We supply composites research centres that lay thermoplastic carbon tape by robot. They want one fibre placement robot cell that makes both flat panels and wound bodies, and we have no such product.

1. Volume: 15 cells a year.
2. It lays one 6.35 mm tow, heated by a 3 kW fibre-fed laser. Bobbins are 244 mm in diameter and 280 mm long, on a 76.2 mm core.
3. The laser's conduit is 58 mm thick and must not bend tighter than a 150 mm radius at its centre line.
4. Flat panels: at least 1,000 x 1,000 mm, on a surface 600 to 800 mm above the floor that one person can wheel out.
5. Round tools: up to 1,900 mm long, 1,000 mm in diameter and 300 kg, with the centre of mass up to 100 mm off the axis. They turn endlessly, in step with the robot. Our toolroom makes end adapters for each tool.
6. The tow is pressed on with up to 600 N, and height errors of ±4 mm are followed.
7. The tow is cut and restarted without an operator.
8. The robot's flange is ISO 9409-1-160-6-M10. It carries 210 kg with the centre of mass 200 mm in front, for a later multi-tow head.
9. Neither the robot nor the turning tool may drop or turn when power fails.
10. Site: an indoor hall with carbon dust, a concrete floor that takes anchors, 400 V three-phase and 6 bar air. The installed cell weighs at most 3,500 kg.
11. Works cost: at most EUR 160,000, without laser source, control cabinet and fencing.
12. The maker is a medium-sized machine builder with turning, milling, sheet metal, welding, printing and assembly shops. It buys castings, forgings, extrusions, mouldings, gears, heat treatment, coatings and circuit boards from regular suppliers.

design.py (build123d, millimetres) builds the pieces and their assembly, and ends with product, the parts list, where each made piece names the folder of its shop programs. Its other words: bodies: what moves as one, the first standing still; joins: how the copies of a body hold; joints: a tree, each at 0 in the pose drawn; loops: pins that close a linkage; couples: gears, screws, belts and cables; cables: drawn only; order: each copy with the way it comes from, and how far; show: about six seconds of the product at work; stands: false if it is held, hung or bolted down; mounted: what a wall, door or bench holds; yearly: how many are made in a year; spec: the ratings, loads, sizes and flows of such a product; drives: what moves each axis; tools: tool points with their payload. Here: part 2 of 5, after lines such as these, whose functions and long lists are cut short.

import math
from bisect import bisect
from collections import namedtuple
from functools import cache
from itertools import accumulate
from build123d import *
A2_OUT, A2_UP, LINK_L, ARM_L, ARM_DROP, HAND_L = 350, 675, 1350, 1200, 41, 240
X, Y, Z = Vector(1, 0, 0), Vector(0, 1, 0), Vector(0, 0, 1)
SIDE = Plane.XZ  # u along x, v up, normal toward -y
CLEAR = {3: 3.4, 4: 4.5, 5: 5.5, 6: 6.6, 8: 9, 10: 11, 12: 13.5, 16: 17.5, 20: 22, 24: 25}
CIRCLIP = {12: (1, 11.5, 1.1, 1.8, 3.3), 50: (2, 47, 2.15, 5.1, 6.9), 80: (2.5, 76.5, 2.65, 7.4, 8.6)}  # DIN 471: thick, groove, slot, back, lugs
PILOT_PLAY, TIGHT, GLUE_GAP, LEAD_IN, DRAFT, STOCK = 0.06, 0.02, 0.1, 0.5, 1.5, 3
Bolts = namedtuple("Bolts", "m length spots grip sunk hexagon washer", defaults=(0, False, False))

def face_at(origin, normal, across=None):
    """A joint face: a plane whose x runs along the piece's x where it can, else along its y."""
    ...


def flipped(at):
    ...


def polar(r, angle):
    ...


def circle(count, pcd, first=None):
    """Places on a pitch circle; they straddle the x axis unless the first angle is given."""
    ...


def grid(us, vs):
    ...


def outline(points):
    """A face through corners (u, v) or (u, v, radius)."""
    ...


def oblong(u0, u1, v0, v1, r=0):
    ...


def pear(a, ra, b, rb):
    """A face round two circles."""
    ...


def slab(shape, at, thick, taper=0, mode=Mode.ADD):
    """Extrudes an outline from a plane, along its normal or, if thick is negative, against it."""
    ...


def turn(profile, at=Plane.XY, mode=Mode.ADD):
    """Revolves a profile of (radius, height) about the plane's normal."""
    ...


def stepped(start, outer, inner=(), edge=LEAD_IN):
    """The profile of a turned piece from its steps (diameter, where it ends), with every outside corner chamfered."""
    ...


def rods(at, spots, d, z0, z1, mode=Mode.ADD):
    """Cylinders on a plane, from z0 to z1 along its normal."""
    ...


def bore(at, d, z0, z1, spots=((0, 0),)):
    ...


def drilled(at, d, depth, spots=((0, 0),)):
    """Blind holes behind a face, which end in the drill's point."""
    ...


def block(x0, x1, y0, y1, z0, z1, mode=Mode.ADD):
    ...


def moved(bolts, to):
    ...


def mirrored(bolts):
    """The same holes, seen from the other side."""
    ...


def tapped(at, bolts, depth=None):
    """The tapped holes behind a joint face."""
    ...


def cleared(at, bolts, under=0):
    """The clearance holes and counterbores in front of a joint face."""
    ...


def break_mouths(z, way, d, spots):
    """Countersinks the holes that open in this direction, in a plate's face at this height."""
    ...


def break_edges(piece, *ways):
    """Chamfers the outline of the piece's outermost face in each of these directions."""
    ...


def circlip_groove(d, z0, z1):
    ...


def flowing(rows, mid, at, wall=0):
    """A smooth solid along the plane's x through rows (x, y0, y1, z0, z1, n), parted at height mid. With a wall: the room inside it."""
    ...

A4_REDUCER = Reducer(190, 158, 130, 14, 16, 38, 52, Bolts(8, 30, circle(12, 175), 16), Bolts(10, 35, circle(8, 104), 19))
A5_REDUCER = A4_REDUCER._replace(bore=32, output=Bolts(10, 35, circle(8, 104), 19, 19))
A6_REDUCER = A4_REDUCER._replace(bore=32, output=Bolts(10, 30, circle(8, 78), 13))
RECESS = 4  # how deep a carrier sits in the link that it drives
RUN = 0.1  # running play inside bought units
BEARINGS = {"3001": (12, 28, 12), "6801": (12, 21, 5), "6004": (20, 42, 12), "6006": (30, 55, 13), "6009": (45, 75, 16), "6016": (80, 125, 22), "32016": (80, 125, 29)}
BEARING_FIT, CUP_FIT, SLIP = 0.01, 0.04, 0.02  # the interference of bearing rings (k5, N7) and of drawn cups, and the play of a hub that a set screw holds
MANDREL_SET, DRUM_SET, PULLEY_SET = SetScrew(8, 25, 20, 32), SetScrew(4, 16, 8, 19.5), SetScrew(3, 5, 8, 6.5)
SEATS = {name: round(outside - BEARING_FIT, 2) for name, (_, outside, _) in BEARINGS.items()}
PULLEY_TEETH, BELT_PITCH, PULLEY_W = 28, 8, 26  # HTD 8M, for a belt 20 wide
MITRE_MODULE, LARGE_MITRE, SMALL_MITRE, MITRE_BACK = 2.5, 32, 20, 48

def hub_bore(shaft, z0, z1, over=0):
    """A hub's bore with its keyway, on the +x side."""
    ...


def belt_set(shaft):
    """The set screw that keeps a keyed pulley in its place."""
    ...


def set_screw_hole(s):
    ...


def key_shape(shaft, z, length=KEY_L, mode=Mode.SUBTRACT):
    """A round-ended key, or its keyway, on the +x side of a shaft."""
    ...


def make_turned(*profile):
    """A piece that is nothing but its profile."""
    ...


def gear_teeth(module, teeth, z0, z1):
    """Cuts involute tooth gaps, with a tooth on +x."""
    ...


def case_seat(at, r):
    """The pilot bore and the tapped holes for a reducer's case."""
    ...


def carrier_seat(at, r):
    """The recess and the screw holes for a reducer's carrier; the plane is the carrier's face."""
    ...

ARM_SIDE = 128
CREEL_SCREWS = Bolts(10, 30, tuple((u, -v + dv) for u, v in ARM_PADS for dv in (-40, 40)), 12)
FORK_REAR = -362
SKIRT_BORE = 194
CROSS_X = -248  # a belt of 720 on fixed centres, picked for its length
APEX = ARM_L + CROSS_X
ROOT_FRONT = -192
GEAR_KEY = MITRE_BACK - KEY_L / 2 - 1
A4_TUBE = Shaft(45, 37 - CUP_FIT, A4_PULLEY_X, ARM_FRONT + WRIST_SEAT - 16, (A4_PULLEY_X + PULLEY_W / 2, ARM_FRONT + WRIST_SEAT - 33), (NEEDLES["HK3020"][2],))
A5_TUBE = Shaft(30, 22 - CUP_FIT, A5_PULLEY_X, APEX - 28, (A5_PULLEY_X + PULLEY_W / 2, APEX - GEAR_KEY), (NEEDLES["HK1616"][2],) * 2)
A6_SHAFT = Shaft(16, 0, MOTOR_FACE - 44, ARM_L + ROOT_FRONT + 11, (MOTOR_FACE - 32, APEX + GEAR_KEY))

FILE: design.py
# The thrust of the mitre gears goes through this sleeve into the A5 tube's bearing, and through a needle ring into the gear cover.
TUBE_SPACER = stepped(ARM_L + FORK_REAR + RECESS + BEARINGS["6006"][2], [(37, APEX - MITRE_BACK)], [(A5_TUBE.d + 0.1, APEX - MITRE_BACK)], 0.3)
THRUST_BEARING = stepped(0, [(29, 4 - RUN)], [(A6_SHAFT.d + 0.1, 4 - RUN)], 0.2)
SEAT_STEP = 0.6 - CUP_FIT  # by which a tube's bore is narrower than its seats
MID_SPAN, CUP_PLAY = 330, 0.1  # here a needle bearing in each tube steadies the shaft inside it; it slides in from the rear with this play


def needle_seats(s):
    return [(s.start, s.start + length) if k == 0 else (s.end - length, s.end) for k, length in enumerate(s.seats)]


def middle_bores(s):
    """The way in for a tube's middle needle bearing, and its seat: (diameter, from, to)."""
    return [(s.bore + CUP_FIT + CUP_PLAY, s.start + s.seats[0], MID_SPAN), (s.bore, MID_SPAN, MID_SPAN + s.seats[0])]


def shaft_nose(s):
    """What is cut from a shaft's rear end to lead it into the needle bearings."""
    return [(s.d / 2 - LEAD_IN, s.start), (s.d / 2 + 2 * LEAD_IN, s.start), (s.d / 2 + 2 * LEAD_IN, s.start + 6)]


@cache
def make_wrist_shaft(s):
    with BuildPart() as shaft:
        rods(Plane.XY, [(0, 0)], s.d + BEARING_FIT, s.start, s.end)
        if s != A4_TUBE:
            turn(shaft_nose(s), mode=Mode.SUBTRACT)
        if s.bore:
            bore(Plane.XY, s.bore - SEAT_STEP, s.start, s.end)
            for d, z0, z1 in middle_bores(s):
                bore(Plane.XY, d, z0, z1)
        for z0, z1 in needle_seats(s):
            bore(Plane.XY, s.bore, z0, z1)
        for z in s.keys:
            key_shape(s.d, z)
    return shaft.part


@cache
def make_a4_input_sleeve():
    with BuildPart() as sleeve:
        turn(stepped(-50, [(62, -15), (A4_REDUCER.bore - RUN, 30)], [(34, 30)]))
        hub_bore(A4_TUBE.d, -50, -16)
    return sleeve.part


# ---------------------------------------------------------------- fork; its gears run in grease, and its covers, hubs and cartridges go on with liquid flange sealant
CHEEK_IN, CHEEK_OUT, CHEEK_R, CHEEK_TAIL, HUB_BORE, CARTRIDGE_BORE, GEAR_OPENING = 85, 112, 110, 82, 146, 90, 126
# Rows along the fork's root: place, the two sides, bottom and top, fullness.
ROOT_ROWS = [(FORK_REAR - STOCK, -110, 110, -110, 110, 2), (-325, -112, 112, -112, 112, 2.4), (-275, -111, 111, -108, 108, 3.2), (ROOT_FRONT + STOCK, -110, 110, -98, 98, 3.6)]
A4_CARRIER = face_at((FORK_REAR + RECESS, 0, 0), X)
CHEEKS = [face_at((0, side * CHEEK_OUT, 0), Y * side) for side in (-1, 1)]
GEAR_COVER_FACE = face_at((ROOT_FRONT, 0, 0), X)
GEAR_COVER_SCREWS = Bolts(6, 20, circle(6, 144, 0), 8)
HUB_SCREWS, CARTRIDGE_SCREWS = Bolts(8, 25, circle(8, 162, 0), 10), Bolts(6, 20, circle(4, 105, 0), 8)
COVER_RIM, COVER_HIGH, COVER_WALL = 11, 45, 4.5
RIM_STOCK = 2  # the rim is cast this much thicker, and milled as a seat for the screws' heads
COVER_SCREWS = Bolts(5, 16, (*[polar(CHEEK_R - 5.5, a) for a in (-90, -30, 30, 90)], *grid((-85,), (-95.5, 95.5)), *grid((-170,), (-86, 86)),
                             *[(CROSS_X + u, v) for u, v in (polar(CHEEK_TAIL - 5.5, a) for a in (105, 155, 205, 255))]), 7)
GAUGE_BOSS, GAUGE_THREAD = face_at((-195, -98, 104), Z), Bolts(12, 12, ((0, 0),), 0)


def fork_outline(less=0):
    return pear((0, 0), CHEEK_R - less, (CROSS_X, 0), CHEEK_TAIL - less)


@cache
def fork_outside():
    lean = CHEEK_R * math.tan(math.radians(DRAFT))
    front = ROOT_FRONT + STOCK
    with BuildPart() as root:
        add(flowing(ROOT_ROWS, 0, Plane.XY))
        slab([(front - 2.5, -110), (front - 0.3, 0), (front - 2.5, 110), (front + 5, 110), (front + 5, -110)], SIDE.offset(-130), 260, mode=Mode.SUBTRACT)
    with BuildPart() as cheeks:
        slab(fork_outline(), SIDE.offset(-130), 260)
        for side in (-1, 1):
            slab([(side * 200, -CHEEK_R - 1), (side * (CHEEK_OUT + STOCK), -CHEEK_R - 1), (side * (CHEEK_OUT + STOCK + lean), 0), (side * (CHEEK_OUT + STOCK), CHEEK_R + 1), (side * 200, CHEEK_R + 1)],
                 face_at((-400, 0, 0), X), 600, mode=Mode.SUBTRACT)
        slab([(-CHEEK_IN, 0), (-CHEEK_IN - lean, -CHEEK_R - 1), (CHEEK_IN + lean, -CHEEK_R - 1), (CHEEK_IN, 0), (CHEEK_IN + lean, CHEEK_R + 1), (-CHEEK_IN - lean, CHEEK_R + 1)],
             face_at((-400, 0, 0), X), 600, mode=Mode.SUBTRACT)
        turn([(0, -24), (12, -24), (11, STOCK), (0, STOCK)], GAUGE_BOSS)
        add(root.part)
    return cheeks.part


@cache
def fork_inside():
    floor = A4_CARRIER.origin.X + A4_REDUCER.output.grip
    with BuildPart() as room:
        turn([(0, FORK_REAR - 40), (22, FORK_REAR - 40), (22, floor), (82, floor, 14), (78, ROOT_FRONT - 20, 14), (GEAR_OPENING / 2 - STOCK, ROOT_FRONT - 20), (GEAR_OPENING / 2 - STOCK, ROOT_FRONT + 40),
              (0, ROOT_FRONT + 40)], face_at((0, 0, 0), X))
        rods(SIDE, [(CROSS_X, 0)], CARTRIDGE_BORE - 2 * STOCK, -150, 150)
    return room.part


@cache
def make_fork():
    with BuildPart() as cuts:
        rods(A4_CARRIER, [(0, 0)], 260, -RECESS - 10, -RECESS)
        rods(A4_CARRIER, [(0, 0)], SEATS["6006"], -RECESS, BEARINGS["6006"][2])
        rods(GEAR_COVER_FACE, [(0, 0)], 164, 0, 10)
        rods(GAUGE_BOSS, [(0, 0)], 40, 0, 10)
        rods(GEAR_COVER_FACE, [(0, 0)], GEAR_OPENING, -22, 0)
        rods(SIDE, [(0, 0)], HUB_BORE, -CHEEK_OUT, CHEEK_OUT)
        rods(SIDE, [(CROSS_X, 0)], CARTRIDGE_BORE, -CHEEK_OUT, CHEEK_OUT)
        for cheek in CHEEKS:
            slab(oblong(-400, 150, -150, 150), cheek, 10)
    with BuildPart() as fork:
        add(fork_outside())
        add(fork_inside(), mode=Mode.SUBTRACT)
        add(cuts.part, mode=Mode.SUBTRACT)
        carrier_seat(A4_CARRIER, A4_REDUCER)
        tapped(GEAR_COVER_FACE, GEAR_COVER_SCREWS)
        tapped(GAUGE_BOSS, GAUGE_THREAD)
        for cheek in CHEEKS:
            tapped(cheek, HUB_SCREWS)
            tapped(cheek, COVER_SCREWS)
            tapped(cheek.shift_origin(cheek.origin + X * CROSS_X), CARTRIDGE_SCREWS)
    return fork.part


def make_gauge_cap():
    return make_turned(*stepped(-GAUGE_THREAD.length, [(GAUGE_THREAD.m, 0), (38, 26)], edge=2))


@cache
def fork_cover_outside():
    with BuildPart() as cover:
        slab(fork_outline(), Plane.XY.offset(-STOCK), COVER_SCREWS.grip + RIM_STOCK + STOCK, taper=DRAFT)
        slab(fork_outline(COVER_RIM), Plane.XY, COVER_HIGH, taper=5)
        fillet(cover.faces().sort_by(Axis.Z)[-1].edges(), 12)
    return cover.part


@cache
def fork_cover_inside():
    with BuildPart() as room:
        slab(fork_outline(COVER_RIM + COVER_WALL), Plane.XY.offset(-STOCK), COVER_HIGH - COVER_WALL + STOCK, taper=4)
        fillet(room.faces().sort_by(Axis.Z)[-1].edges(), 7)
    return room.part


@cache
def make_fork_cover():
    with BuildPart() as cover:
        add(fork_cover_outside())
        add(fork_cover_inside(), mode=Mode.SUBTRACT)
        block(-400, 150, -150, 150, -10, 0, Mode.SUBTRACT)
        slab(fork_outline(-1) - fork_outline(COVER_RIM), Plane.XY.offset(COVER_SCREWS.grip), RIM_STOCK + 1, mode=Mode.SUBTRACT)
        cleared(Plane.XY, COVER_SCREWS)
    return cover.part


# Cartridges, hubs and cross shafts: z is the distance from the apex of their mitre pair
BEARING_Z, PULLEY_Z = (64, 108), 122
CROSS_BORES = [(SEATS["6004"], BEARING_Z[0] + 12), (37, BEARING_Z[1]), (SEATS["6004"], PULLEY_Z - 2)]
CARTRIDGE = stepped(BEARING_Z[0], [(56, 94), (CARTRIDGE_BORE - PILOT_PLAY, CHEEK_OUT), (120, CHEEK_OUT + CARTRIDGE_SCREWS.grip)], CROSS_BORES)
CROSS_SHAFT = stepped(20, [(16 + 2 * TIGHT, MITRE_BACK), (20 + BEARING_FIT, BEARING_Z[0] + 12), (25, BEARING_Z[1]), (20 + BEARING_FIT, PULLEY_Z), (16 - SLIP, PULLEY_Z + PULLEY_W)])
CROSS_SPACER = stepped(MITRE_BACK, [(26, BEARING_Z[0])], [(20.1, BEARING_Z[0])], 0.3)  # takes the gear's thrust to the inner bearing
HUB_FLANGE = [(HUB_BORE - PILOT_PLAY, CHEEK_OUT), (180, CHEEK_OUT + HUB_SCREWS.grip)]
SWING_NEAR, SWING_FAR = 46, 82
A5_CARRIER_Z = SWING_NEAR + A5_REDUCER.front
PULLEY_RECESS = (82, CHEEK_OUT + HUB_SCREWS.grip)  # the pulley's flange runs clear of the hub
A5_HUB = stepped(A5_CARRIER_Z - RECESS, HUB_FLANGE, [(A5_REDUCER.carrier, A5_CARRIER_Z), (34, BEARING_Z[1]), CROSS_BORES[2], PULLEY_RECESS])
A6_HUB = stepped(SWING_FAR - 22, [(80 + TIGHT, SWING_FAR), (92, CHEEK_IN + 1), *HUB_FLANGE], [*CROSS_BORES, PULLEY_RECESS])
A6_INPUT_SET = belt_set(A6_SHAFT.d)._replace(z=PULLEY_Z + PULLEY_W / 2)
GEAR_COVER = stepped(-4, [(GEAR_OPENING - PILOT_PLAY, 0), (160, GEAR_COVER_SCREWS.grip), (40, 16)], [(22 - CUP_FIT, 12), (0, 16)])


@cache
def make_cartridge():
    with BuildPart() as cartridge:
        turn(CARTRIDGE)
        cleared(Plane.XY.offset(CHEEK_OUT), CARTRIDGE_SCREWS)
    return cartridge.part


@cache
def make_cross_shaft():
    with BuildPart() as shaft:
        turn(CROSS_SHAFT)
        for z in (GEAR_KEY, PULLEY_Z + PULLEY_W / 2):
            key_shape(16, z)
    return shaft.part


@cache
def make_a5_hub():
    with BuildPart() as hub:
        turn(A5_HUB)
        cleared(Plane.XY.offset(CHEEK_OUT), HUB_SCREWS)
        cleared(Plane.XY.offset(A5_CARRIER_Z), A5_REDUCER.output)
    return hub.part


@cache
def make_a6_hub():
    with BuildPart() as hub:
        turn(A6_HUB)
        cleared(Plane.XY.offset(CHEEK_OUT), HUB_SCREWS)
    return hub.part


@cache
def make_gear_cover():
    with BuildPart() as cover:
        turn(GEAR_COVER)
        cleared(Plane.XY, GEAR_COVER_SCREWS)
    return cover.part


@cache
def make_a5_input_gear():
    with BuildPart() as gear:
        turn(stepped(SWING_NEAR, [(A5_REDUCER.bore - RUN, A5_CARRIER_Z), (25, BEARING_Z[1]), (20 + BEARING_FIT, PULLEY_Z), (16 - SLIP, PULLEY_Z + PULLEY_W)]))
        key_shape(16, PULLEY_Z + PULLEY_W / 2)
    return gear.part


@cache
def make_a6_input_gear():
    with BuildPart() as gear:
        turn(stepped(PULLEY_Z, [(A6_REDUCER.bore - RUN, A6_SEAT.origin.X + 30)]))
        hub_bore(16, PULLEY_Z, PULLEY_Z + PULLEY_W + 1)
        set_screw_hole(A6_INPUT_SET)
    return gear.part


# ---------------------------------------------------------------- swing housing and tool flange
A5_SEAT, A6_SEAT, SWING_BACK = face_at((0, -SWING_NEAR, 0), -Y), face_at((170, 0, 0), X), face_at((0, SWING_FAR, 0), Y)
NOSE_END = 212
SWING_BARREL = [(0, -SWING_FAR - STOCK), (92, -SWING_FAR - STOCK, 4), (96, -40, 60), (96, SWING_NEAR + STOCK), (0, SWING_NEAR + STOCK)]
SWING_NOSE = [(0, 0), (79, 0), (80, 125, 30), (104, 158, 25), (104, NOSE_END + STOCK), (0, NOSE_END + STOCK)]
SWING_ROOM = [(0, -120), (57, -120), (57, -58), (68, -52), (68, 26), (76, 30), (76, 110), (0, 110)]
NOSE_ROOM = [(0, 0), (42, 0), (42, CHEEK_OUT + STOCK), (63, CHEEK_OUT + STOCK), (63, 146), (76, 152), (76, A6_SEAT.origin.X + STOCK), (93, A6_SEAT.origin.X + STOCK), (93, 260), (0, 260)]
A6_CARRIER_Z = A6_SEAT.origin.X + A6_REDUCER.front - HAND_L
HEAD_SCREWS, REGISTER, FLANGE_PIN = Bolts(10, 30, circle(6, 160), 14, 96), 100, ((80, 0),)  # ISO 9409-1-160-6-M10
TOOL_FLANGE = stepped(A6_CARRIER_Z - RECESS, [(190, NOSE_END + 2 - HAND_L), (200, 0)], [(A6_REDUCER.carrier, A6_CARRIER_Z), (40, A6_CARRIER_Z + A6_REDUCER.output.grip), (REGISTER, 0)], 1)


@cache
def swing_outside():
    with BuildPart() as swing:
        turn(SWING_BARREL, SIDE)
        turn(SWING_NOSE, face_at((0, 0, 0), X))
    return swing.part


@cache
def swing_inside():
    with BuildPart() as room:
        turn(SWING_ROOM, SIDE)
        turn(NOSE_ROOM, face_at((0, 0, 0), X))
    return room.part


@cache
def make_swing_housing():
    cartridge = face_at((CHEEK_OUT, 0, 0), X)
    with BuildPart() as swing:
        add(swing_outside())
        add(swing_inside(), mode=Mode.SUBTRACT)
        bore(A5_SEAT, SKIRT_BORE, 0, 60)
        bore(SWING_BACK, 200, 0, 10)
        bore(SWING_BACK, SEATS["6016"], -BEARINGS["6016"][2], 0)
        bore(A6_SEAT, 220, NOSE_END - A6_SEAT.origin.X, 60)
        bore(A6_SEAT, SKIRT_BORE, 0, 60)
        bore(cartridge, 124, 0, 10)
        bore(cartridge, CARTRIDGE_BORE, -20, 0)
        case_seat(A5_SEAT, A5_REDUCER)
        case_seat(A6_SEAT, A6_REDUCER)
        tapped(cartridge, CARTRIDGE_SCREWS)
    return swing.part


@cache
def make_tool_flange():
    with BuildPart() as flange:
        turn(TOOL_FLANGE)
        cleared(Plane.XY.offset(A6_CARRIER_Z), A6_REDUCER.output)
        tapped(Plane.XY, HEAD_SCREWS)
        drilled(Plane.XY, 10, 12, FLANGE_PIN)
    return flange.part


# ---------------------------------------------------------------- creel on the forearm; u is x of the arm, v its z, and the normal points to the near side
CREEL_FACE = face_at((0, ARM_SIDE, 0), -Y)
PLATE_T, TOW_PLANE = 12, 38
CREEL_OUTLINE = [(-565, 553, 30), (372, 464, 15), (345, 122, 20), (250, 118, 10), (250, 12, 10), (180, 12, 10), (180, 135, 20), (-170, 190, 20), (-170, 75, 10), (-240, 75, 10), (-240, 200, 20), (-660, 250, 40), (-660, 430, 60)]
SPOOL, SPOOL_D, SPOOL_Z, SPOOL_CORE = (-547, 391), 244, (12, 292), 76.2  # a bobbin with a 3 inch core
BRAKE_SCREWS, BRAKE_PILOT, BRAKE_SHAFT = Bolts(6, 25, circle(4, 100), PLATE_T), 42, 20
IDLERS, IDLER_R = ((-72, 352), (40, 312)), 45
DRUM_MODULE, DRUM_TEETH, DRUM_D, DRUM_SLANT = 1.5, 40, 50, 45
DRUM_CENTRES = DRUM_MODULE * DRUM_TEETH + 0.3  # with room for the axles' play on their screws, and for the teeth's coat
DRUMS = list(accumulate([(150, 262), *[polar(DRUM_CENTRES, a) for a in (DRUM_SLANT, 180 - DRUM_SLANT, DRUM_SLANT)]], lambda a, b: (a[0] + b[0], a[1] + b[1])))
GEAR_MOTOR_D, GEAR_MOTOR_L, GEAR_MOTOR_PILOT, GEAR_MOTOR_SHAFT = 42, 120, 25, (8, 34)
GEAR_MOTOR_SCREWS = Bolts(4, 20, circle(4, 35, 0), PLATE_T)
AXLE_SCREW, ANCHOR_SCREWS = Bolts(6, 25, ((0, 0),), PLATE_T), Bolts(5, 25, ((-10, 0), (10, 0)), PLATE_T)
CREEL_ANCHOR, TUBE_D = (DRUMS[3][0] + DRUM_D / 2, 445), 14
GUARD_POSTS, GUARD_HIGH, GUARD_T = ((100, 200), (320, 165), (300, 430), (100, 440)), 66, 4
POST_SCREWS, GUARD_SCREWS = Bolts(6, 25, GUARD_POSTS, PLATE_T), Bolts(6, 16, GUARD_POSTS, GUARD_T, washer=True)
BRIDGES, BRIDGE_T, HOLDER_Y, HOLDER_SEAT, CONDUIT_D = ((-410, 625), (350, 548)), 20, (-20, 330), 80, 58
BRIDGE_SCREWS = Bolts(8, 30, ((0, -110), (0, -160)), PLATE_T)
MAST, MAST_SCREWS = (-40, 668), Bolts(6, 25, ((0, -190), (0, -220)), PLATE_T)

AXLE, AXLE_GROOVE = stepped(0, [(18, TOW_PLANE - 6), (12 + BEARING_FIT, TOW_PLANE + 9)]), (TOW_PLANE + 6, TOW_PLANE + 6 + CIRCLIP[12][2])
IDLER = [(SEATS["3001"] / 2, 28), (IDLER_R + 3, 28), (IDLER_R + 3, 33), (IDLER_R, 33), (IDLER_R, 43), (IDLER_R + 3, 43), (IDLER_R + 3, 48), (11.5, 48), (11.5, TOW_PLANE + 6), (SEATS["3001"] / 2, TOW_PLANE + 6)]
DRUM_TEETH_Z = (6, 16)
DRUM_OUTSIDE = [(DRUM_MODULE * (DRUM_TEETH + 2), DRUM_TEETH_Z[1]), (DRUM_D, 54)]
DRUM = stepped(DRUM_TEETH_Z[0], DRUM_OUTSIDE, [(SEATS["3001"], TOW_PLANE + 6), (23, 54)], 0.3)
DRIVE_DRUM = stepped(DRUM_TEETH_Z[0], DRUM_OUTSIDE, [(GEAR_MOTOR_SHAFT[0], 54)], 0.3)
MANDREL_END = SPOOL_Z[1] - 2  # short of the bobbin, so that the cap clamps it
MANDREL = stepped(7, [(96, SPOOL_Z[0]), (SPOOL_CORE - 0.4, MANDREL_END)], [(BRAKE_SHAFT, 52), (0, MANDREL_END)], 1)
MANDREL_SCREW = Bolts(10, 30, ((0, 0),), 12, 12, washer=True)
MANDREL_CAP = stepped(SPOOL_Z[1] - MANDREL_END, [(96, 10), (60, 24)], [(CLEAR[10], MANDREL_SCREW.grip), (22, 24)], 1)
GUARD_POST = stepped(0, [(14, GUARD_HIGH)])
HOLDER_END, HOLDER_GROOVE = -BRIDGE_T - 9, (-BRIDGE_T - CIRCLIP[HOLDER_SEAT][2], -BRIDGE_T)
HOLDER = [(CONDUIT_D / 2 + 2, HOLDER_END), (HOLDER_SEAT / 2 - 1, HOLDER_END), (HOLDER_SEAT / 2 + 0.04, HOLDER_END + 1), (HOLDER_SEAT / 2 + 0.04, 0), (56, 0), (62, 6), (62, 44), (48, 76), (42, 76), (CONDUIT_D / 2 + 2, 50)]


@cache
def make_creel_plate():
    """z = 0 is the near face, on which the pulleys stand."""
    back = Plane.XY.offset(-PLATE_T)
    with BuildPart() as plate:
        slab(CREEL_OUTLINE, back, PLATE_T)
        break_edges(plate, Z, -Z)
        bore(back, BRAKE_PILOT + 1, 0, PLATE_T, [SPOOL])
        bore(back, GEAR_MOTOR_PILOT, 0, PLATE_T, DRUMS[:1])
        sets = [moved(BRAKE_SCREWS, SPOOL), moved(GEAR_MOTOR_SCREWS, DRUMS[0]), moved(ANCHOR_SCREWS, CREEL_ANCHOR), POST_SCREWS, moved(MAST_SCREWS, MAST),
                AXLE_SCREW._replace(spots=(*IDLERS, *DRUMS[1:])), mirrored(CREEL_SCREWS), *[moved(BRIDGE_SCREWS, at) for at in BRIDGES]]
        for bolts in sets:
            cleared(back, bolts)
    return plate.part


@cache
def make_axle():
    with BuildPart() as axle:
        turn(AXLE)
        circlip_groove(12, *AXLE_GROOVE)
        tapped(flipped(Plane.XY), AXLE_SCREW)
    return axle.part


@cache
def make_drum(driven=False):
    with BuildPart() as drum:
        turn(DRIVE_DRUM if driven else DRUM)
        gear_teeth(DRUM_MODULE, DRUM_TEETH, *DRUM_TEETH_Z)
        if driven:
            set_screw_hole(DRUM_SET)
    return drum.part


@cache
def make_mandrel():
    with BuildPart() as mandrel:
        turn(MANDREL)
        tapped(Plane.XY.offset(MANDREL_END), MANDREL_SCREW)
        set_screw_hole(MANDREL_SET)
    return mandrel.part


def make_bobbin():
    z0, z1 = SPOOL_Z
    return make_turned(*stepped(z0, [(SPOOL_D, z0 + 10), (150, z1 - 10), (SPOOL_D, z1)], [(SPOOL_CORE, z1)], 2))


@cache
def make_spool_brake():
    with BuildPart() as brake:
        turn(stepped(-70, [(120, 0), (BRAKE_PILOT - PILOT_PLAY, 5)], [(0, -60), (70 + RUN, -20), (BRAKE_SHAFT + RUN, 5)], 2))
        tapped(Plane.XY, BRAKE_SCREWS)
    return brake.part


def make_spool_brake_shaft():
    return make_turned(*stepped(-60 + RUN / 2, [(70, -20 - RUN / 2), (BRAKE_SHAFT - SLIP, PLATE_T + 50)]))


@cache
def make_gear_motor():
    with BuildPart() as motor:
        turn(stepped(-GEAR_MOTOR_L, [(GEAR_MOTOR_D - 4, -45), (GEAR_MOTOR_D, 0), (GEAR_MOTOR_PILOT - PILOT_PLAY, 2)], [(0, -40), (24 + RUN, -16), (GEAR_MOTOR_SHAFT[0] + RUN, 2)], 1))
        tapped(Plane.XY, GEAR_MOTOR_SCREWS)
    return motor.part


def make_gear_motor_shaft():
    return make_turned(*stepped(-40 + RUN / 2, [(24, -16 - RUN / 2), (GEAR_MOTOR_SHAFT[0] - SLIP, GEAR_MOTOR_SHAFT[1])]))


@cache
def make_tube_anchor():
    with BuildPart() as anchor:
        block(-17, 17, -14, 14, 0, TOW_PLANE + 14)
        mouth_face = face_at((0, 14, TOW_PLANE), Y)
        bore(mouth_face, TUBE_D, -20, 0)
        bore(mouth_face, 9, -28, 0)
        tapped(flipped(Plane.XY), ANCHOR_SCREWS)
    return anchor.part


@cache
def make_guard_post():
    with BuildPart() as post:
        turn(GUARD_POST)
        for end in (flipped(Plane.XY), Plane.XY.offset(GUARD_HIGH)):
            tapped(end, AXLE_SCREW)
    return post.part


@cache
def make_drum_guard():
    with BuildPart() as guard:
        slab([(84, 180, 10), (440, 135, 20), (420, 440, 20), (84, 470, 10)], Plane.XY, GUARD_T)
        cleared(Plane.XY, GUARD_SCREWS)
    return guard.part


@cache
def make_conduit_bridge():
    """u is y of the arm, and v = 0 the height of the conduits. Its leg lies on the far face of the creel plate."""
    near, far, leg = HOLDER_Y[0] - 54, HOLDER_Y[1] + 54, ARM_SIDE + PLATE_T
    with BuildPart() as bridge:
        slab([(near, -54, 50), (leg, -54, 6), (leg, -180), (leg + 34, -180, 8), (far, -30, 40), (far, 54, 50), (near, 54, 50)], Plane.XY, BRIDGE_T)
        break_edges(bridge, Z, -Z)
        bore(Plane.XY, HOLDER_SEAT, 0, BRIDGE_T, [(u, 0) for u in HOLDER_Y])
        tapped(face_at((leg, 0, BRIDGE_T / 2), -X, Z), BRIDGE_SCREWS)
    return bridge.part


@cache
def make_conduit_holder():
    with BuildPart() as holder:
        turn(HOLDER)
        circlip_groove(HOLDER_SEAT, *HOLDER_GROOVE)
    return holder.part


@cache
def make_conduit_mast():
    with BuildPart() as mast:
        slab([(0, -235), (28, -235, 6), (28, -70, 30), (55, -30, 40), (55, 44, 40), (-33, 44, 40), (-33, -30, 40), (0, -70, 30)], Plane.XY, BRIDGE_T)
        bore(Plane.XY, CONDUIT_D + 6, 0, BRIDGE_T, [(11, 0)])
        tapped(face_at((0, 0, BRIDGE_T / 2), -X, Z), MAST_SCREWS)
    return mast.part


# ---------------------------------------------------------------- placement head; x runs from the tool flange to the roller
ADAPTER_L, BACK_T, SIDE_IN, SIDE_T = 120, 15, 75, 10
ADAPTER = stepped(-7, [(REGISTER - PILOT_PLAY, 0), (190, ADAPTER_L)], [(80, 20), (118, ADAPTER_L)], 1)
BACK_FACE = face_at((ADAPTER_L, 0, 0), X)
BACK_SCREWS = Bolts(8, 30, grid((-24, 24), (-76, 76)), BACK_T)
RING_R, RING_D, RING_ARC, BACK_END = 195, 16, 359.8, 232
RING_SCREWS = Bolts(5, 25, tuple(polar(RING_R, a) for a in (83, 97, 263, 277)), BACK_T)
MODULE_FACE = face_at((0, TOW_PLANE, 0), -Y)
MODULE_SCREWS = Bolts(6, 25, tuple((TOW_PLANE + PLATE_T / 2, v) for v in (-5, -110, -150)), 8.5, 7)
DECK_TOP, DECK_T = -82, 15
SIDE_OUTLINE = [(ADAPTER_L, -92, 6), (ADAPTER_L, 46, 6), (272, 62, 30), (338, -2, 20), (478, -4, 8), (478, -54, 8), (372, -118, 60), (250, -136, 80)]
SIDE_WINDOWS = [((200, 0), 60), ((259, -55), 24), ((290, 8), 12), ((397, -22), 12)]
SIDE_SCREWS = Bolts(6, 25, ((ADAPTER_L + BACK_T / 2, -70), (ADAPTER_L + BACK_T / 2, 25), (200, DECK_TOP - DECK_T / 2), (365, DECK_TOP - DECK_T / 2)), SIDE_T)
BUMPER_SCREWS = Bolts(6, 25, ((ADAPTER_L + BACK_T / 2, -12), (ADAPTER_L + BACK_T / 2, 12)), 8)
ROLLER_X, ROLLER_D, ROLLER_HALF, CORE_D, COMPLIANCE = 575, 70, 28, 36, 5
RAIL, RAIL_H, CARRIAGE_X = (430, 540), 28, 495  # profile rail 15
RAIL_SCREWS, CARRIAGE_SCREWS = Bolts(4, 20, ((RAIL[0] + 7, 0), (RAIL[1] - 7, 0)), 10, 5), Bolts(4, 16, grid((CARRIAGE_X - 13, CARRIAGE_X + 13), (-13, 13)), 11)
YOKE_X, YOKE_HALF, PRESS_Z, PRESS_REAR = (425, 470, 520), 32, -18, 355
YOKE_SCREW = Bolts(8, 40, ((0, 0),), 28, 17)
CHEEK_SCREWS, ROLLER_CHEEK_T = Bolts(6, 20, ((437, -40), (458, -40), (447, 6)), 8), 8
PRESS_SCREWS = Bolts(6, 30, grid((-19, 19), (-19, 19)), 20)
POST_FOOT_SCREWS = Bolts(8, 30, ((PRESS_REAR - 10, -20), (PRESS_REAR - 10, 20)), DECK_T)
POST_SIDE_SCREWS = Bolts(6, 20, ((PRESS_REAR - 10, 18), (PRESS_REAR - 10, 55)), PLATE_T)
VALVE_SCREWS = Bolts(5, 25, grid((180, 300), (-55, 25)), DECK_T)
REGULATORS, REGULATOR_SCREWS = ((372, -45), (416, -45)), Bolts(4, 25, ((0, -12), (0, 12)), DECK_T)

TOW_Z, TOW_W, TOW_T = ROLLER_D / 2 + 3, 6.35, 0.15
RETURN_PULLEY = (205, TOW_Z + IDLER_R)
HEAD_ANCHOR = (RETURN_PULLEY[0] - IDLER_R, 170)
DRIVE_ROLLER_D, PINCH_D, STROKE, LIFT, ROD_STUD = 30, 20, 5, 4, 8  # pinch roller and clamp meet the tow with stroke to spare
DRIVE_ROLLER = (285, TOW_Z - DRIVE_ROLLER_D / 2)
FEED_BELT, FEED_SLANT, FEED_PULLEY = 114, 69, (24, 3, 13)  # a belt of 300, HTD 3M
FEED_MOTOR = tuple(a + b for a, b in zip(DRIVE_ROLLER, polar(FEED_BELT, FEED_SLANT)))
FEED_GUARD_SCREWS, LEAD_WAY, GROMMET_D = Bolts(4, 12, grid((FEED_BELT / 2,), (-23, 23)), 4, washer=True), (365, 180), 25
CLAMP_X, KNIFE_X, GUIDE_X, GUIDE_W, GUIDE_T, CAP_T = 450, 531, (305, 543), 52, 12, 10
GUIDE_SCREWS = Bolts(5, 25, tuple((u, TOW_Z - GUIDE_T / 2) for u in (375, 430, 490)), PLATE_T)
CAP_SCREWS = Bolts(4, 20, ((325, -8), (400, 14), (470, 14), (505, -8)), CAP_T)
ANVIL_L, ANVIL_W, ANVIL_T, BLADE_T, BLADE_W = 20, 22, 4, 2, 10
BLADE_TIP, BLADE_RAKE = TOW_Z + 1.5, 8  # the edge slants, and so shears the tow from one side to the other
BAR_Z, BAR_T, BAR_NEAR, ROD_END = 76, 12, -26, 71
TOOL_X = (DRIVE_ROLLER[0], CLAMP_X, KNIFE_X)
BAR_SCREWS = Bolts(5, 25, tuple((u, BAR_Z + BAR_T / 2) for u in (350, 410, 490)), PLATE_T)
SMALL_CYLINDER_SCREWS = Bolts(4, 20, ((-10, -10), (10, 10)), BAR_T)
TOOL_SEATS = [face_at((u, 0, BAR_Z + BAR_T), -Z) for u in TOOL_X]
SHIELD_SCREWS = Bolts(4, 12, tuple((u, BAR_Z + BAR_T / 2) for u in (370, 490)), 3)
NOZZLE_Y, NOZZLE_D, NOZZLE_GRIP, NOZZLE_AIM = -18, 6, 12, 17  # it stands beside the beam, and is turned to blow the tow onto the roller
SHEAR_EDGE = KNIFE_X - BLADE_T / 2 - 0.05
NOZZLE_SEAT = face_at((KNIFE_X + 17, NOZZLE_Y, BAR_Z + BAR_T / 2), X)
NOZZLE_PORT = face_at((KNIFE_X - 23, NOZZLE_Y, BAR_Z + BAR_T), Z)
PINCH_Z = TOW_Z + TOW_T + LIFT + PINCH_D / 2
MODULE_OUTLINE = [(ADAPTER_L + BACK_T, -20), (PRESS_REAR - 25, -20, 5), (PRESS_REAR - 25, -66, 5), (PRESS_REAR + 2, -66, 5), (PRESS_REAR + 2, 24, 5), (548, 24, 5), (548, 105, 20), (480, 212, 20), (ADAPTER_L + BACK_T, 212)]
OPTICS = Pos(ROLLER_X + ROLLER_D / 2, 0, 0) * Rot(0, -14, 0)  # aimed at the nip; the head works leaning back by 10 degrees, which lifts the optics clear of the work
OPTICS_FEET = Bolts(8, 25, grid((-35, 35), (-320, -490)), PLATE_T)
OPTICS_SCREWS = OPTICS_FEET._replace(spots=tuple((p.X, -p.Z) for u, v in OPTICS_FEET.spots for p in [(OPTICS * Pos(u, 0, -v)).position]))
BRACKET_SCREWS = Bolts(8, 25, grid((400, 465), (-135, -185)), PLATE_T)
BOX, BOX_SIZE, BOX_DEEP, BOX_WALL, BOX_FLOOR, LID_T = (237, 156), 110, 68, 9, 6, 4
BOX_SCREWS, LID_SCREWS = Bolts(5, 16, ((-20, 0), (20, 0)), BOX_FLOOR), Bolts(4, 12, grid((-49.5, 49.5), (-49.5, 49.5)), LID_T)
BOARD_SIZE, BOARD_T, BOARD_Z = (84, 70), 1.6, 16
BOARD_SCREWS, ELBOW_THREAD = Bolts(3, 8, grid((-37, 37), (-30, 30)), BOARD_T), (25, 1.5)
BOX_TOP, BOX_SIDE = face_at((0, -BOX_SIZE / 2, BOX_DEEP / 2), -Y), face_at((BOX_SIZE / 2, 0, 0), X)
GLANDS, GLAND_THREAD, GLAND_H, FITTING_H = grid((-32, -8), (31, 55)), (16, 1.5), 23, 16.7
SEAL_CORD, SEAL_GROOVE, SEAL_OUT = 2, (2.6, 1.5), 2.4  # the groove squeezes the lid's O-ring by a quarter

DRIVE_ROLLER_PROFILE = stepped(-PLATE_T - 2 - FEED_PULLEY[2], [(8 - SLIP, -PLATE_T - 2), (12 + BEARING_FIT, 0), (16, TOW_PLANE - 7), (DRIVE_ROLLER_D, TOW_PLANE + 7)])
PINCH_ROLLER = stepped(-3.5, [(PINCH_D, 3.5)], [(5.1, 3.5)], 0.3)
CLAMP_PLUNGER = stepped(TOW_Z + TOW_T + LIFT, [(6, TOW_Z + CAP_T + STROKE + 2), (12, ROD_END)], edge=0.3)
ROLLER_AXLE = stepped(-YOKE_HALF - ROLLER_CHEEK_T, [(10 - PILOT_PLAY, -YOKE_HALF), (12 + BEARING_FIT, YOKE_HALF), (10 - PILOT_PLAY, YOKE_HALF + ROLLER_CHEEK_T)], edge=0.3)
ROLLER_SEAT = ROLLER_HALF - BEARINGS["6801"][2]
ROLLER_CORE = stepped(-ROLLER_HALF, [(CORE_D, ROLLER_HALF)], [(SEATS["6801"], -ROLLER_SEAT), (19, ROLLER_SEAT), (SEATS["6801"], ROLLER_HALF)], 0.3)
ROLLER_SPACER = stepped(ROLLER_HALF, [(14.5, YOKE_HALF)], [(12.1, YOKE_HALF)], 0.2)
AIR_RINGS, AIR_HOLE = [-17.5 + 7 * k for k in range(6)], 3.2


@cache
def make_head_adapter():
    with BuildPart() as adapter:
        turn(ADAPTER)
        cleared(Plane.XY, HEAD_SCREWS._replace(sunk=ADAPTER_L - HEAD_SCREWS.grip))
        drilled(flipped(Plane.XY), 10.1, 9, FLANGE_PIN)
        tapped(Plane.XY.offset(ADAPTER_L), BACK_SCREWS)
    return adapter.part


def make_dowel(d, length):
    return make_turned(*stepped(0, [(d, length)], edge=d / 10))


@cache
def make_back_plate():
    with BuildPart() as plate:
        half = [(34, -BACK_END, 4), (34, -170, 20), (SIDE_IN, -110, 20), (SIDE_IN, 170, 20), (34, BACK_END, 8)]
        slab([*half, *[(-u, v, r) for u, v, r in half[::-1]]], Plane.XY, BACK_T)
        break_edges(plate, Z, -Z)
        cleared(Plane.XY, BACK_SCREWS)
        cleared(Plane.XY, RING_SCREWS)
        cleared(flipped(Plane.XY.offset(BACK_T)), MODULE_SCREWS)
        for side in (-1, 1):
            tapped(face_at((side * SIDE_IN, 0, BACK_T / 2), X * side, Y), SIDE_SCREWS._replace(spots=[(v, 0) for _, v in SIDE_SCREWS.spots[:2]]))
        tapped(face_at((0, -BACK_END, BACK_T / 2), -Y), BUMPER_SCREWS._replace(spots=[(v, 0) for _, v in BUMPER_SCREWS.spots]))
    return plate.part


@cache
def make_guard_ring():
    with BuildPart() as ring:
        with BuildSketch(SIDE):
            with Locations((RING_R, -RING_D / 2)):
                Circle(RING_D / 2)
        revolve(axis=Axis.Z, revolution_arc=RING_ARC)
        tapped(Plane.XY, RING_SCREWS, RING_D)
    return ring.part


@cache
def make_bumper_frame():
    with BuildPart() as frame:
        slab(oblong(ADAPTER_L, 375, -85, 85, 30), Plane.XY, BUMPER_SCREWS.grip)
        slab(oblong(ADAPTER_L + 22, 361, -71, 71, 18), Plane.XY, BUMPER_SCREWS.grip, mode=Mode.SUBTRACT)
        cleared(Plane.XY, BUMPER_SCREWS)
    return frame.part

@cache
def make_side_plate():
    with BuildPart() as plate:
        slab(SIDE_OUTLINE, Plane.XY, SIDE_T)
        break_edges(plate, Z, -Z)
        for at, d in SIDE_WINDOWS:
            bore(Plane.XY, d, 0, SIDE_T, [at])
            break_mouths(SIDE_T, Z, d, [at])
            break_mouths(0, -Z, d, [at])
        cleared(Plane.XY, SIDE_SCREWS)
    return plate.part


@cache
def make_module_plate():
    """z = 0 is the near face, which carries the feed, the clamp and the knife."""
    back = Plane.XY.offset(-PLATE_T)
    feed_screws = GEAR_MOTOR_SCREWS._replace(spots=circle(4, 35, FEED_SLANT))
    with BuildPart() as plate:
        slab(MODULE_OUTLINE, back, PLATE_T)
        break_edges(plate, Z, -Z)
        bore(back, SEATS["3001"], 0, PLATE_T, [DRIVE_ROLLER])
        bore(back, GEAR_MOTOR_PILOT + 0.5, 0, PLATE_T, [FEED_MOTOR])  # the motor shifts in it to tension the belt
        bore(back, GROMMET_D, 0, PLATE_T, [LEAD_WAY])
        tapped(face_at((*DRIVE_ROLLER, 0), Z, Vector(*polar(1, FEED_SLANT))), FEED_GUARD_SCREWS, PLATE_T)
        for bolts in (moved(feed_screws, FEED_MOTOR), moved(AXLE_SCREW, RETURN_PULLEY), moved(ANCHOR_SCREWS, HEAD_ANCHOR), GUIDE_SCREWS, BAR_SCREWS, mirrored(POST_SIDE_SCREWS)):
            cleared(back, bolts)
        for bolts in (mirrored(BRACKET_SCREWS), moved(BOX_SCREWS, BOX)):
            tapped(Plane.XY, bolts, PLATE_T)
        tapped(face_at((ADAPTER_L + BACK_T, 0, -PLATE_T / 2), -X), MODULE_SCREWS._replace(spots=[(-v, 0) for _, v in MODULE_SCREWS.spots]))
    return plate.part


def make_grommet():
    return make_turned(*stepped(-PLATE_T - 2, [(GROMMET_D + 6, -PLATE_T), (GROMMET_D, 0), (GROMMET_D + 6, 2)], [(GROMMET_D - 6, 2)]))


@cache
def make_feed_guard():
    """It covers the feed belt; x runs from the feed roller to the motor."""
    with BuildPart() as guard:
        slab(pear((FEED_BELT / 2, -23), 6, (FEED_BELT / 2, 23), 6), Plane.XY, FEED_GUARD_SCREWS.grip)
        for less, mode in ((0, Mode.ADD), (2, Mode.SUBTRACT)):
            slab(pear((0, 0), 17 - less, (FEED_BELT, 0), 17 - less), Plane.XY, 18.5 - less, mode=mode)
            rods(Plane.XY, [(FEED_BELT, 0)], 48 - 2 * less, 0, 25.5 - less, mode)
        cleared(Plane.XY, FEED_GUARD_SCREWS)
    return guard.part


@cache
def make_deck():
    with BuildPart() as deck:
        slab([(ADAPTER_L + BACK_T + 10, -SIDE_IN), (440, -SIDE_IN, 10), (RAIL[1], -24, 10), (RAIL[1], 24, 10), (440, SIDE_IN, 10), (ADAPTER_L + BACK_T + 10, SIDE_IN)], Plane.XY, -DECK_T)
        break_edges(deck, Z, -Z)
        tapped(Plane.XY, RAIL_SCREWS, DECK_T)
        for bolts in (POST_FOOT_SCREWS, VALVE_SCREWS, *[moved(REGULATOR_SCREWS, at) for at in REGULATORS]):
            cleared(Plane.XY.offset(-DECK_T), bolts)
        for side in (-1, 1):
            tapped(face_at((0, side * SIDE_IN, -DECK_T / 2), Y * side), SIDE_SCREWS._replace(spots=[(u, 0) for u, _ in SIDE_SCREWS.spots[2:]]))
    return deck.part


@cache
def make_cylinder_post():
    with BuildPart() as post:
        block(PRESS_REAR - PRESS_SCREWS.grip, PRESS_REAR, -32, TOW_PLANE, DECK_TOP, 14)
        cleared(face_at((PRESS_REAR, 0, PRESS_Z), -X), PRESS_SCREWS)
        tapped(face_at((0, 0, DECK_TOP), -Z), POST_FOOT_SCREWS)
        tapped(face_at((0, TOW_PLANE, 0), Y), POST_SIDE_SCREWS)
    return post.part


@cache
def make_rail():
    with BuildPart() as rail:
        slab([(-7.5, 0), (7.5, 0), (7.5, 5), (6, 6.5), (6, 9.5), (7.5, 11), (7.5, 15), (-7.5, 15), (-7.5, 11), (-6, 9.5), (-6, 6.5), (-7.5, 5)], face_at((RAIL[0], 0, 0), X), RAIL[1] - RAIL[0])
        cleared(Plane.XY, RAIL_SCREWS)
    return rail.part


@cache
def make_carriage():
    half = [(17, 4.3), (17, RAIL_H)], [(7.55, 15.5), (7.55, 10.98), (6.05, 9.48), (6.05, 6.52), (7.55, 5.02), (7.55, 4.3)]
    with BuildPart() as carriage:
        slab([*half[0], *[(-u, v) for u, v in [*half[0][::-1], *half[1][::-1]]], *half[1]], face_at((CARRIAGE_X - 30, 0, 0), X), 60)
        tapped(Plane.XY.offset(RAIL_H), CARRIAGE_SCREWS)
    return carriage.part


@cache
def make_air_cylinder(square, length, piston, rod, stroke, screws, face):
    """A compact cylinder whose rod comes out at z = 0; its fixing threads are in the front (face 0) or the rear."""
    with BuildPart() as cylinder:
        slab(oblong(-square / 2, square / 2, -square / 2, square / 2, square / 8), Plane.XY, -length)
        bore(Plane.XY, piston + RUN, -22 - stroke, -12)
        bore(Plane.XY, rod + RUN, -12, 0)
        tapped(flipped(Plane.XY.offset(-length)) if face else Plane.XY, screws)
    return cylinder.part


def make_tool_rod():
    return make_turned(*stepped(-22 - STROKE, [(16, -12 - STROKE), (8, BAR_Z + BAR_T - ROD_END), (4, BAR_Z + BAR_T - ROD_END + ROD_STUD)], edge=0.3))


@cache
def make_press_rod():
    with BuildPart() as rod:
        turn(stepped(-22 - COMPLIANCE, [(40, -12 - COMPLIANCE), (14, 15)], edge=0.3))
        tapped(Plane.XY.offset(15), YOKE_SCREW)
    return rod.part


@cache
def make_yoke():
    foot = DECK_TOP + RAIL_H
    with BuildPart() as yoke:
        slab([(YOKE_X[0], foot), (YOKE_X[2], foot), (YOKE_X[2], foot + CARRIAGE_SCREWS.grip), (YOKE_X[1], foot + CARRIAGE_SCREWS.grip), (YOKE_X[1], 18), (YOKE_X[0], 18)], SIDE.offset(-YOKE_HALF), 2 * YOKE_HALF)
        cleared(Plane.XY.offset(foot), CARRIAGE_SCREWS)
        cleared(face_at((YOKE_X[0], 0, PRESS_Z), X), YOKE_SCREW)
        for side in (-1, 1):
            tapped(face_at((0, side * YOKE_HALF, 0), Y * side), mirrored(CHEEK_SCREWS) if side > 0 else CHEEK_SCREWS)
    return yoke.part


@cache
def make_roller_cheek():
    with BuildPart() as cheek:
        slab([(YOKE_X[0], -52, 4), (540, -52, 30), (ROLLER_X + 18, -14, 14), (ROLLER_X + 18, 18, 16), (YOKE_X[0], 18, 4)], Plane.XY, ROLLER_CHEEK_T)
        bore(Plane.XY, 10, 0, ROLLER_CHEEK_T, [(ROLLER_X, 0)])
        cleared(Plane.XY, CHEEK_SCREWS)
    return cheek.part


@cache
def make_roller_axle():
    with BuildPart() as axle:
        turn(ROLLER_AXLE)
        bore(Plane.XY, 4.2, -5, YOKE_HALF + ROLLER_CHEEK_T)
        bore(Plane.XY, 5, YOKE_HALF, YOKE_HALF + ROLLER_CHEEK_T)  # for the cooling air's fitting
        bore(SIDE, AIR_HOLE, -7, 7)
    return axle.part


def air_holes(r):
    for k in range(4):
        bore(Plane((0, 0, 0), x_dir=Z, z_dir=Vector(*polar(1, 45 * k))), AIR_HOLE, -r, r, [(z, 0) for z in AIR_RINGS])


@cache
def make_roller_core():
    with BuildPart() as core:
        turn(ROLLER_CORE)
        air_holes(CORE_D)
    return core.part


@cache
def tyre_blank():
    r = ROLLER_D / 2 - 0.5
    with BuildPart() as tyre:
        turn(stepped(-ROLLER_HALF, [(2 * r, ROLLER_HALF)], [(CORE_D + GLUE_GAP, ROLLER_HALF)], 0))
        with PolarLocations(r, 8):
            Box(6, 4, 2 * ROLLER_HALF, mode=Mode.SUBTRACT)
    return tyre.part


@cache
def make_roller_tyre():
    """Silicone; the air passes out through radial channels and drains along the grooves under the sleeve."""
    with BuildPart() as tyre:
        add(tyre_blank())
        air_holes(ROLLER_D)
    return tyre.part


def make_roller_sleeve():
    return make_turned(*stepped(-ROLLER_HALF, [(ROLLER_D, ROLLER_HALF)], [(ROLLER_D - 1, ROLLER_HALF)], 0))


def anvil_outline(more=0):
    return oblong(KNIFE_X - ANVIL_L / 2 - more, KNIFE_X + ANVIL_L / 2 + more, -ANVIL_W / 2 - more, ANVIL_W / 2 + more, 3.5)


@cache
def make_tow_guide():
    """z = 0 is the face that the tow slides on."""
    with BuildPart() as guide:
        block(*GUIDE_X, TOW_PLANE - GUIDE_W, TOW_PLANE, -GUIDE_T, 0)
        slab(anvil_outline(0.05), Plane.XY, -ANVIL_T, mode=Mode.SUBTRACT)
        tapped(Plane.XY, CAP_SCREWS, GUIDE_T)
        tapped(face_at((0, TOW_PLANE, -TOW_Z), Y), mirrored(GUIDE_SCREWS))
    return guide.part


@cache
def make_guide_cap():
    with BuildPart() as cap:
        block(*GUIDE_X, TOW_PLANE - GUIDE_W, 22, 0, CAP_T)
        block(*GUIDE_X, -TOW_W / 2 - 0.125, TOW_W / 2 + 0.125, 0, 1, Mode.SUBTRACT)
        bore(Plane.XY, 6.3, 0, CAP_T, [(CLAMP_X, 0)])
        slab(oblong(SHEAR_EDGE, SHEAR_EDGE + 5, -9, 9, 2.2), Plane.XY, CAP_T, mode=Mode.SUBTRACT)  # its rear wall guides the blade
        cleared(Plane.XY, CAP_SCREWS)
    return cap.part


@cache
def make_anvil():
    """The knife shears the tow against the rear edge of the slot."""
    with BuildPart() as anvil:
        slab(anvil_outline(), Plane.XY, -ANVIL_T)
        slab(oblong(SHEAR_EDGE, SHEAR_EDGE + 4, -7.5, 7.5, 1.7), Plane.XY, -ANVIL_T, mode=Mode.SUBTRACT)
    return anvil.part


@cache
def make_knife():
    neck, edge = ROD_END - 14, face_at((-BLADE_T / 2, -BLADE_W / 2, BLADE_TIP), -Y.rotate(Axis.X, BLADE_RAKE))
    with BuildPart() as knife:
        slab([(-BLADE_T / 2, BLADE_TIP), (BLADE_T / 2, BLADE_TIP), (BLADE_T / 2, neck), (5, neck), (5, ROD_END), (-5, ROD_END), (-5, neck), (-BLADE_T / 2, neck)], SIDE.offset(-BLADE_W / 2), BLADE_W)
        slab([(-1, -1), (3, 3), (3, -6), (-1, -6)], edge.offset(2), -BLADE_W - 4, mode=Mode.SUBTRACT)
        bore(Plane.XY, 4, ROD_END - ROD_STUD - 3, ROD_END)
    return knife.part


@cache
def make_clamp_plunger():
    with BuildPart() as plunger:
        turn(CLAMP_PLUNGER)
        bore(Plane.XY, 4, ROD_END - ROD_STUD - 3, ROD_END)
    return plunger.part


@cache
def make_pinch_fork():
    with BuildPart() as fork:
        block(-6, 6, -9, 9, PINCH_Z - 6, ROD_END)
        block(-6, 6, -3.7, 3.7, PINCH_Z - 6, PINCH_Z + PINCH_D / 2 + 0.8, Mode.SUBTRACT)
        bore(SIDE, 5, -9, 9, [(0, PINCH_Z)])
        bore(Plane.XY, 4, PINCH_Z, ROD_END)
    return fork.part


@cache
def make_cylinder_bar():
    with BuildPart() as bar:
        block(TOOL_X[0] - 17, TOOL_X[2] + 17, BAR_NEAR, TOW_PLANE, BAR_Z, BAR_Z + BAR_T)
        bore(Plane.XY, 9, BAR_Z, BAR_Z + BAR_T, [(u, 0) for u in TOOL_X])
        for seat in TOOL_SEATS:
            cleared(seat, SMALL_CYLINDER_SCREWS)
        tapped(face_at((0, TOW_PLANE, 0), Y), mirrored(BAR_SCREWS))
        tapped(face_at((0, BAR_NEAR, 0), -Y), SHIELD_SCREWS)
        drilled(NOZZLE_SEAT, NOZZLE_D + GLUE_GAP, 40)
        bore(NOZZLE_PORT, 5, -9.5, 0)
    return bar.part


@cache
def make_air_fitting():
    with BuildPart() as fitting:
        turn(stepped(-4, [(5, 0), (9.8, FITTING_H)], edge=0.4))
        slab([polar(10 / math.sqrt(3), 60 * k) for k in range(6)], Plane.XY, 4)
        bore(Plane.XY, 2.5, -4, 2)
        bore(Plane.XY, 4, 2, FITTING_H)
    return fitting.part


NOZZLE_RUN, NOZZLE_R, NOZZLE_BEND, NOZZLE_TIP = 36, 20, 65, 16


@cache
def make_air_nozzle():
    with BuildPart() as nozzle:
        with BuildLine(SIDE):
            run = Line((0, 0), (NOZZLE_RUN, 0))
            bend = JernArc(run @ 1, run % 1, NOZZLE_R, -NOZZLE_BEND)
            Line(bend @ 1, bend @ 1 + (bend % 1) * NOZZLE_TIP)
        with BuildSketch(Plane.YZ):
            Circle(NOZZLE_D / 2)
            Circle(NOZZLE_D / 2 - 1, mode=Mode.SUBTRACT)
        sweep()
    return nozzle.part


@cache
def make_knife_shield():
    with BuildPart() as shield:
        slab([(352, 56, 5), (540, 56, 5), (540, 108, 10), (466, 210, 15), (352, 190, 8)], Plane.XY, SHIELD_SCREWS.grip)
        cleared(Plane.XY, SHIELD_SCREWS)
    return shield.part


@cache
def make_optics_bracket():
    """z = 0 lies on the far face of the module plate; v points down."""
    with BuildPart() as bracket:
        slab([(385, -118, 10), (482, -118, 10), (585, -300, 30), (530, -540, 10), (372, -535, 10), (418, -290, 60), (385, -205, 20)], Plane.XY, PLATE_T)
        break_edges(bracket, Z, -Z)
        cleared(Plane.XY, OPTICS_SCREWS)
        cleared(Plane.XY, BRACKET_SCREWS)
    return bracket.part


@cache
def make_laser_optics():
    """Fibre socket, collimator, homogeniser and pyrometer; z runs from the nip up the beam."""
    half = TOW_PLANE + PLATE_T
    with BuildPart() as optics:
        slab(oblong(-55, 55, -half, half, 6), Plane.XY.offset(275), 275)
        slab(oblong(-44, 44, -42, 42, 12), Plane.XY.offset(550), 255)
        slab(oblong(-58, 54, -48, 48, 10), Plane.XY.offset(805), 18)
        turn(stepped(232, [(64, 250), (84, 275)], edge=3))
        slab(oblong(55, 98, -36, 36, 5), Plane.XY.offset(290), 225)
        near = SIDE.offset(half)
        for shape in (oblong(-28, 4, 345, 410, 5), oblong(-22, 2, 450, 482, 5)):
            slab(shape, near, -14, mode=Mode.SUBTRACT)
        slab(oblong(-12, 12, 670, 790, 10), SIDE.offset(42), -10, mode=Mode.SUBTRACT)
        rods(SIDE, [(76, v) for v in (325, 390, 455)], 26, 36, 58)  # water and air fittings
        bore(Plane.XY, CONDUIT_D, 808, 823)
        bore(Plane.XY, 48, 232, 238)
        tapped(face_at((0, half, 0), Y), OPTICS_FEET)
    return optics.part


@cache
def make_valve_terminal():
    with BuildPart() as terminal:
        block(168, 312, -68, 40, -34, 0)
        for k in range(5):
            block(178 + 26 * k, 198 + 26 * k, -64, 36, -98, -34)
        tapped(Plane.XY, VALVE_SCREWS)
    return terminal.part


@cache
def make_regulator():
    with BuildPart() as regulator:
        block(-19, 19, -22, 22, -68, 0)
        turn(stepped(22, [(24, 30), (36, 58)], edge=3), face_at((0, 0, -48), -Y))
        tapped(Plane.XY, REGULATOR_SCREWS)
    return regulator.part


def box_room(more=0):
    half = BOX_SIZE / 2 - BOX_WALL + more
    return oblong(-half, half, -half, half, 9 + more)


@cache
def make_junction_box():
    half, inside, (wide, deep) = BOX_SIZE / 2, BOX_SIZE / 2 - BOX_WALL, SEAL_GROOVE
    with BuildPart() as box:
        slab(oblong(-half, half, -half, half, 8), Plane.XY, BOX_DEEP)
        for side, mode in ((1, Mode.SUBTRACT), (-1, Mode.ADD)):
            slab(box_room(SEAL_OUT + side * wide / 2), Plane.XY.offset(BOX_DEEP), -deep, mode=mode)
        slab(box_room(), Plane.XY.offset(BOARD_Z), BOX_DEEP, mode=Mode.SUBTRACT)
        for u, v in ((32, inside), (inside, 24)):  # the board rests on the four corners that are left
            slab(oblong(-u, u, -v, v, 9), Plane.XY.offset(BOX_FLOOR), BOX_DEEP, mode=Mode.SUBTRACT)
        cleared(Plane.XY, BOX_SCREWS)
        tapped(Plane.XY.offset(BOARD_Z), BOARD_SCREWS)
        tapped(Plane.XY.offset(BOX_DEEP), LID_SCREWS)
        bore(BOX_TOP, ELBOW_THREAD[0], -BOX_WALL, 0)
        bore(BOX_SIDE, GLAND_THREAD[0], -BOX_WALL - 2, 0, GLANDS)
    return box.part


@cache
def make_lid_seal():
    """As it lies in its groove before the lid is on."""
    path = outline(box_room(SEAL_OUT)).face().outer_wire()
    with BuildPart() as seal:
        with BuildSketch(Plane(path @ 0, z_dir=path % 0)):
            Circle(SEAL_CORD / 2)
        sweep(path=path)
    return seal.part


@cache
def make_cable_gland():
    with BuildPart() as gland:
        turn(stepped(-7, [(GLAND_THREAD[0], 0), (19, GLAND_H)], edge=1.5))
        for z0, z1 in ((1, 5.5), (9, 18)):
            slab([polar(19.2 / math.sqrt(3), 60 * k) for k in range(6)], Plane.XY.offset(z0), z1 - z0)
        bore(Plane.XY, 8, -7, GLAND_H)
    return gland.part


@cache
def make_box_lid():
    with BuildPart() as lid:
        slab(oblong(-BOX_SIZE / 2, BOX_SIZE / 2, -BOX_SIZE / 2, BOX_SIZE / 2, 8), Plane.XY, LID_T)
        cleared(Plane.XY, LID_SCREWS)
    return lid.part


@cache
def make_valve_board():
    with BuildPart() as board:
        slab(oblong(-BOARD_SIZE[0] / 2, BOARD_SIZE[0] / 2, -BOARD_SIZE[1] / 2, BOARD_SIZE[1] / 2, 3), Plane.XY, BOARD_T)
        bore(Plane.XY, 3.2, 0, BOARD_T, BOARD_SCREWS.spots)
    return board.part


@cache
def make_conduit_elbow():
    with BuildPart() as elbow:
        turn(stepped(-BOX_WALL, [(ELBOW_THREAD[0], 0), (56, 62)], edge=1))
        with Locations((0, 0, 84)):
            Sphere(44)
        rods(face_at((0, 0, 84), -X), [(0, 0)], 72, 0, 84)
        bore(face_at((0, 0, 84), -X), CONDUIT_D + 2, -14, 84)
        bore(Plane.XY, 20, -BOX_WALL, 84)
    return elbow.part


# ---------------------------------------------------------------- pedestals
STOCK_Y, STOCK_Z, PEDESTAL_X = -2460, 1325, (-1525, 1355)
FLOOR_T, PAD_H, SUB_T, COLUMN_Y = 20, 30, 20, (-160, 160)
SUB_TOP = FLOOR_T + PAD_H + SUB_T
SHELL_L, SHELL_FOOT, SHELL_FLANGE, SHELL_HALF, SHELL_ROUND, SHELL_GAP, TUBE_OD, TUBE_WALL = 335, 140, 45, 135, 131, 1, 190, 10
HEAD_PLATE_T, TAIL_PLATE_T, HEADSTOCK_FOOT = 30, 20, 330
PEDESTAL_TOP = (STOCK_Z - HEADSTOCK_FOOT - HEAD_PLATE_T, STOCK_Z - SHELL_HALF - TAIL_PLATE_T)
SHELL_SEATS, SHELL_POCKET = (43, 68), 96  # how far the bore bears at each end, and where the cored pocket in the foot ends
SHELL_SCREW_Z, SHELL_SCREW_Y = (24, 118, SHELL_L - SHELL_FLANGE / 2), 114
SHELL_SCREWS = Bolts(12, 160, tuple((SHELL_SCREW_Y, z) for z in SHELL_SCREW_Z), SHELL_HALF + SHELL_GAP)
SHELL_ENDS = tuple((u, y + v) for y in COLUMN_Y for u, v in grid((-105, 105), (-80, 80)))
SUB_SCREWS, HEAD_PLATE_SCREWS, TAIL_PLATE_SCREWS = Bolts(12, 40, SHELL_ENDS, SUB_T), Bolts(12, 35, SHELL_ENDS, 17, 13), Bolts(12, 25, SHELL_ENDS, 7, 13)
BACK_Z = (30, 112, SHELL_L - SHELL_FLANGE / 2)
SUB_SIZE, FLOOR_SIZE = (215, 320), (350, 420)
FLOOR_ANCHORS = grid((-285, 285), (-380, 0, 380))
LEVEL_SCREWS = Bolts(16, 70, grid((-178, 178), (-280, 0, 280)), SUB_T + PAD_H, 0, True, True)
LEVEL_PAD = stepped(0, [(70, PAD_H)], [(CLEAR[16], PAD_H)], 1)
JACKS, JACK_H = tuple((side * (SUB_SIZE[0] + 42), v, side) for side in (-1, 1) for v in (-250, 250)), 56
JACK_SCREWS = Bolts(10, 70, ((0, -22), (0, 22)), JACK_H)
PUSH_SCREW = Bolts(16, 70, ((0, 0),), 70, 0, True)


@cache
def make_floor_plate():
    u, v = FLOOR_SIZE
    with BuildPart() as plate:
        slab(oblong(-u, u, -v, v, 10), Plane.XY, -FLOOR_T)
        break_edges(plate, Z, -Z)
        tapped(Plane.XY, LEVEL_SCREWS, FLOOR_T)
        tapped(Plane.XY, JACK_SCREWS._replace(spots=[(a, b + dv) for a, b, _ in JACKS for _, dv in JACK_SCREWS.spots]), FLOOR_T)
        bore(Plane.XY, CLEAR[16], -FLOOR_T, 0, FLOOR_ANCHORS)
        break_mouths(0, Z, CLEAR[16], FLOOR_ANCHORS)
    return plate.part


@cache
def make_jack_block():
    with BuildPart() as jack:
        block(-18, 18, -36, 36, 0, JACK_H)
        cleared(Plane.XY, JACK_SCREWS)
        tapped(face_at((18, 0, PAD_H + SUB_T / 2), X), PUSH_SCREW, 36)
    return jack.part
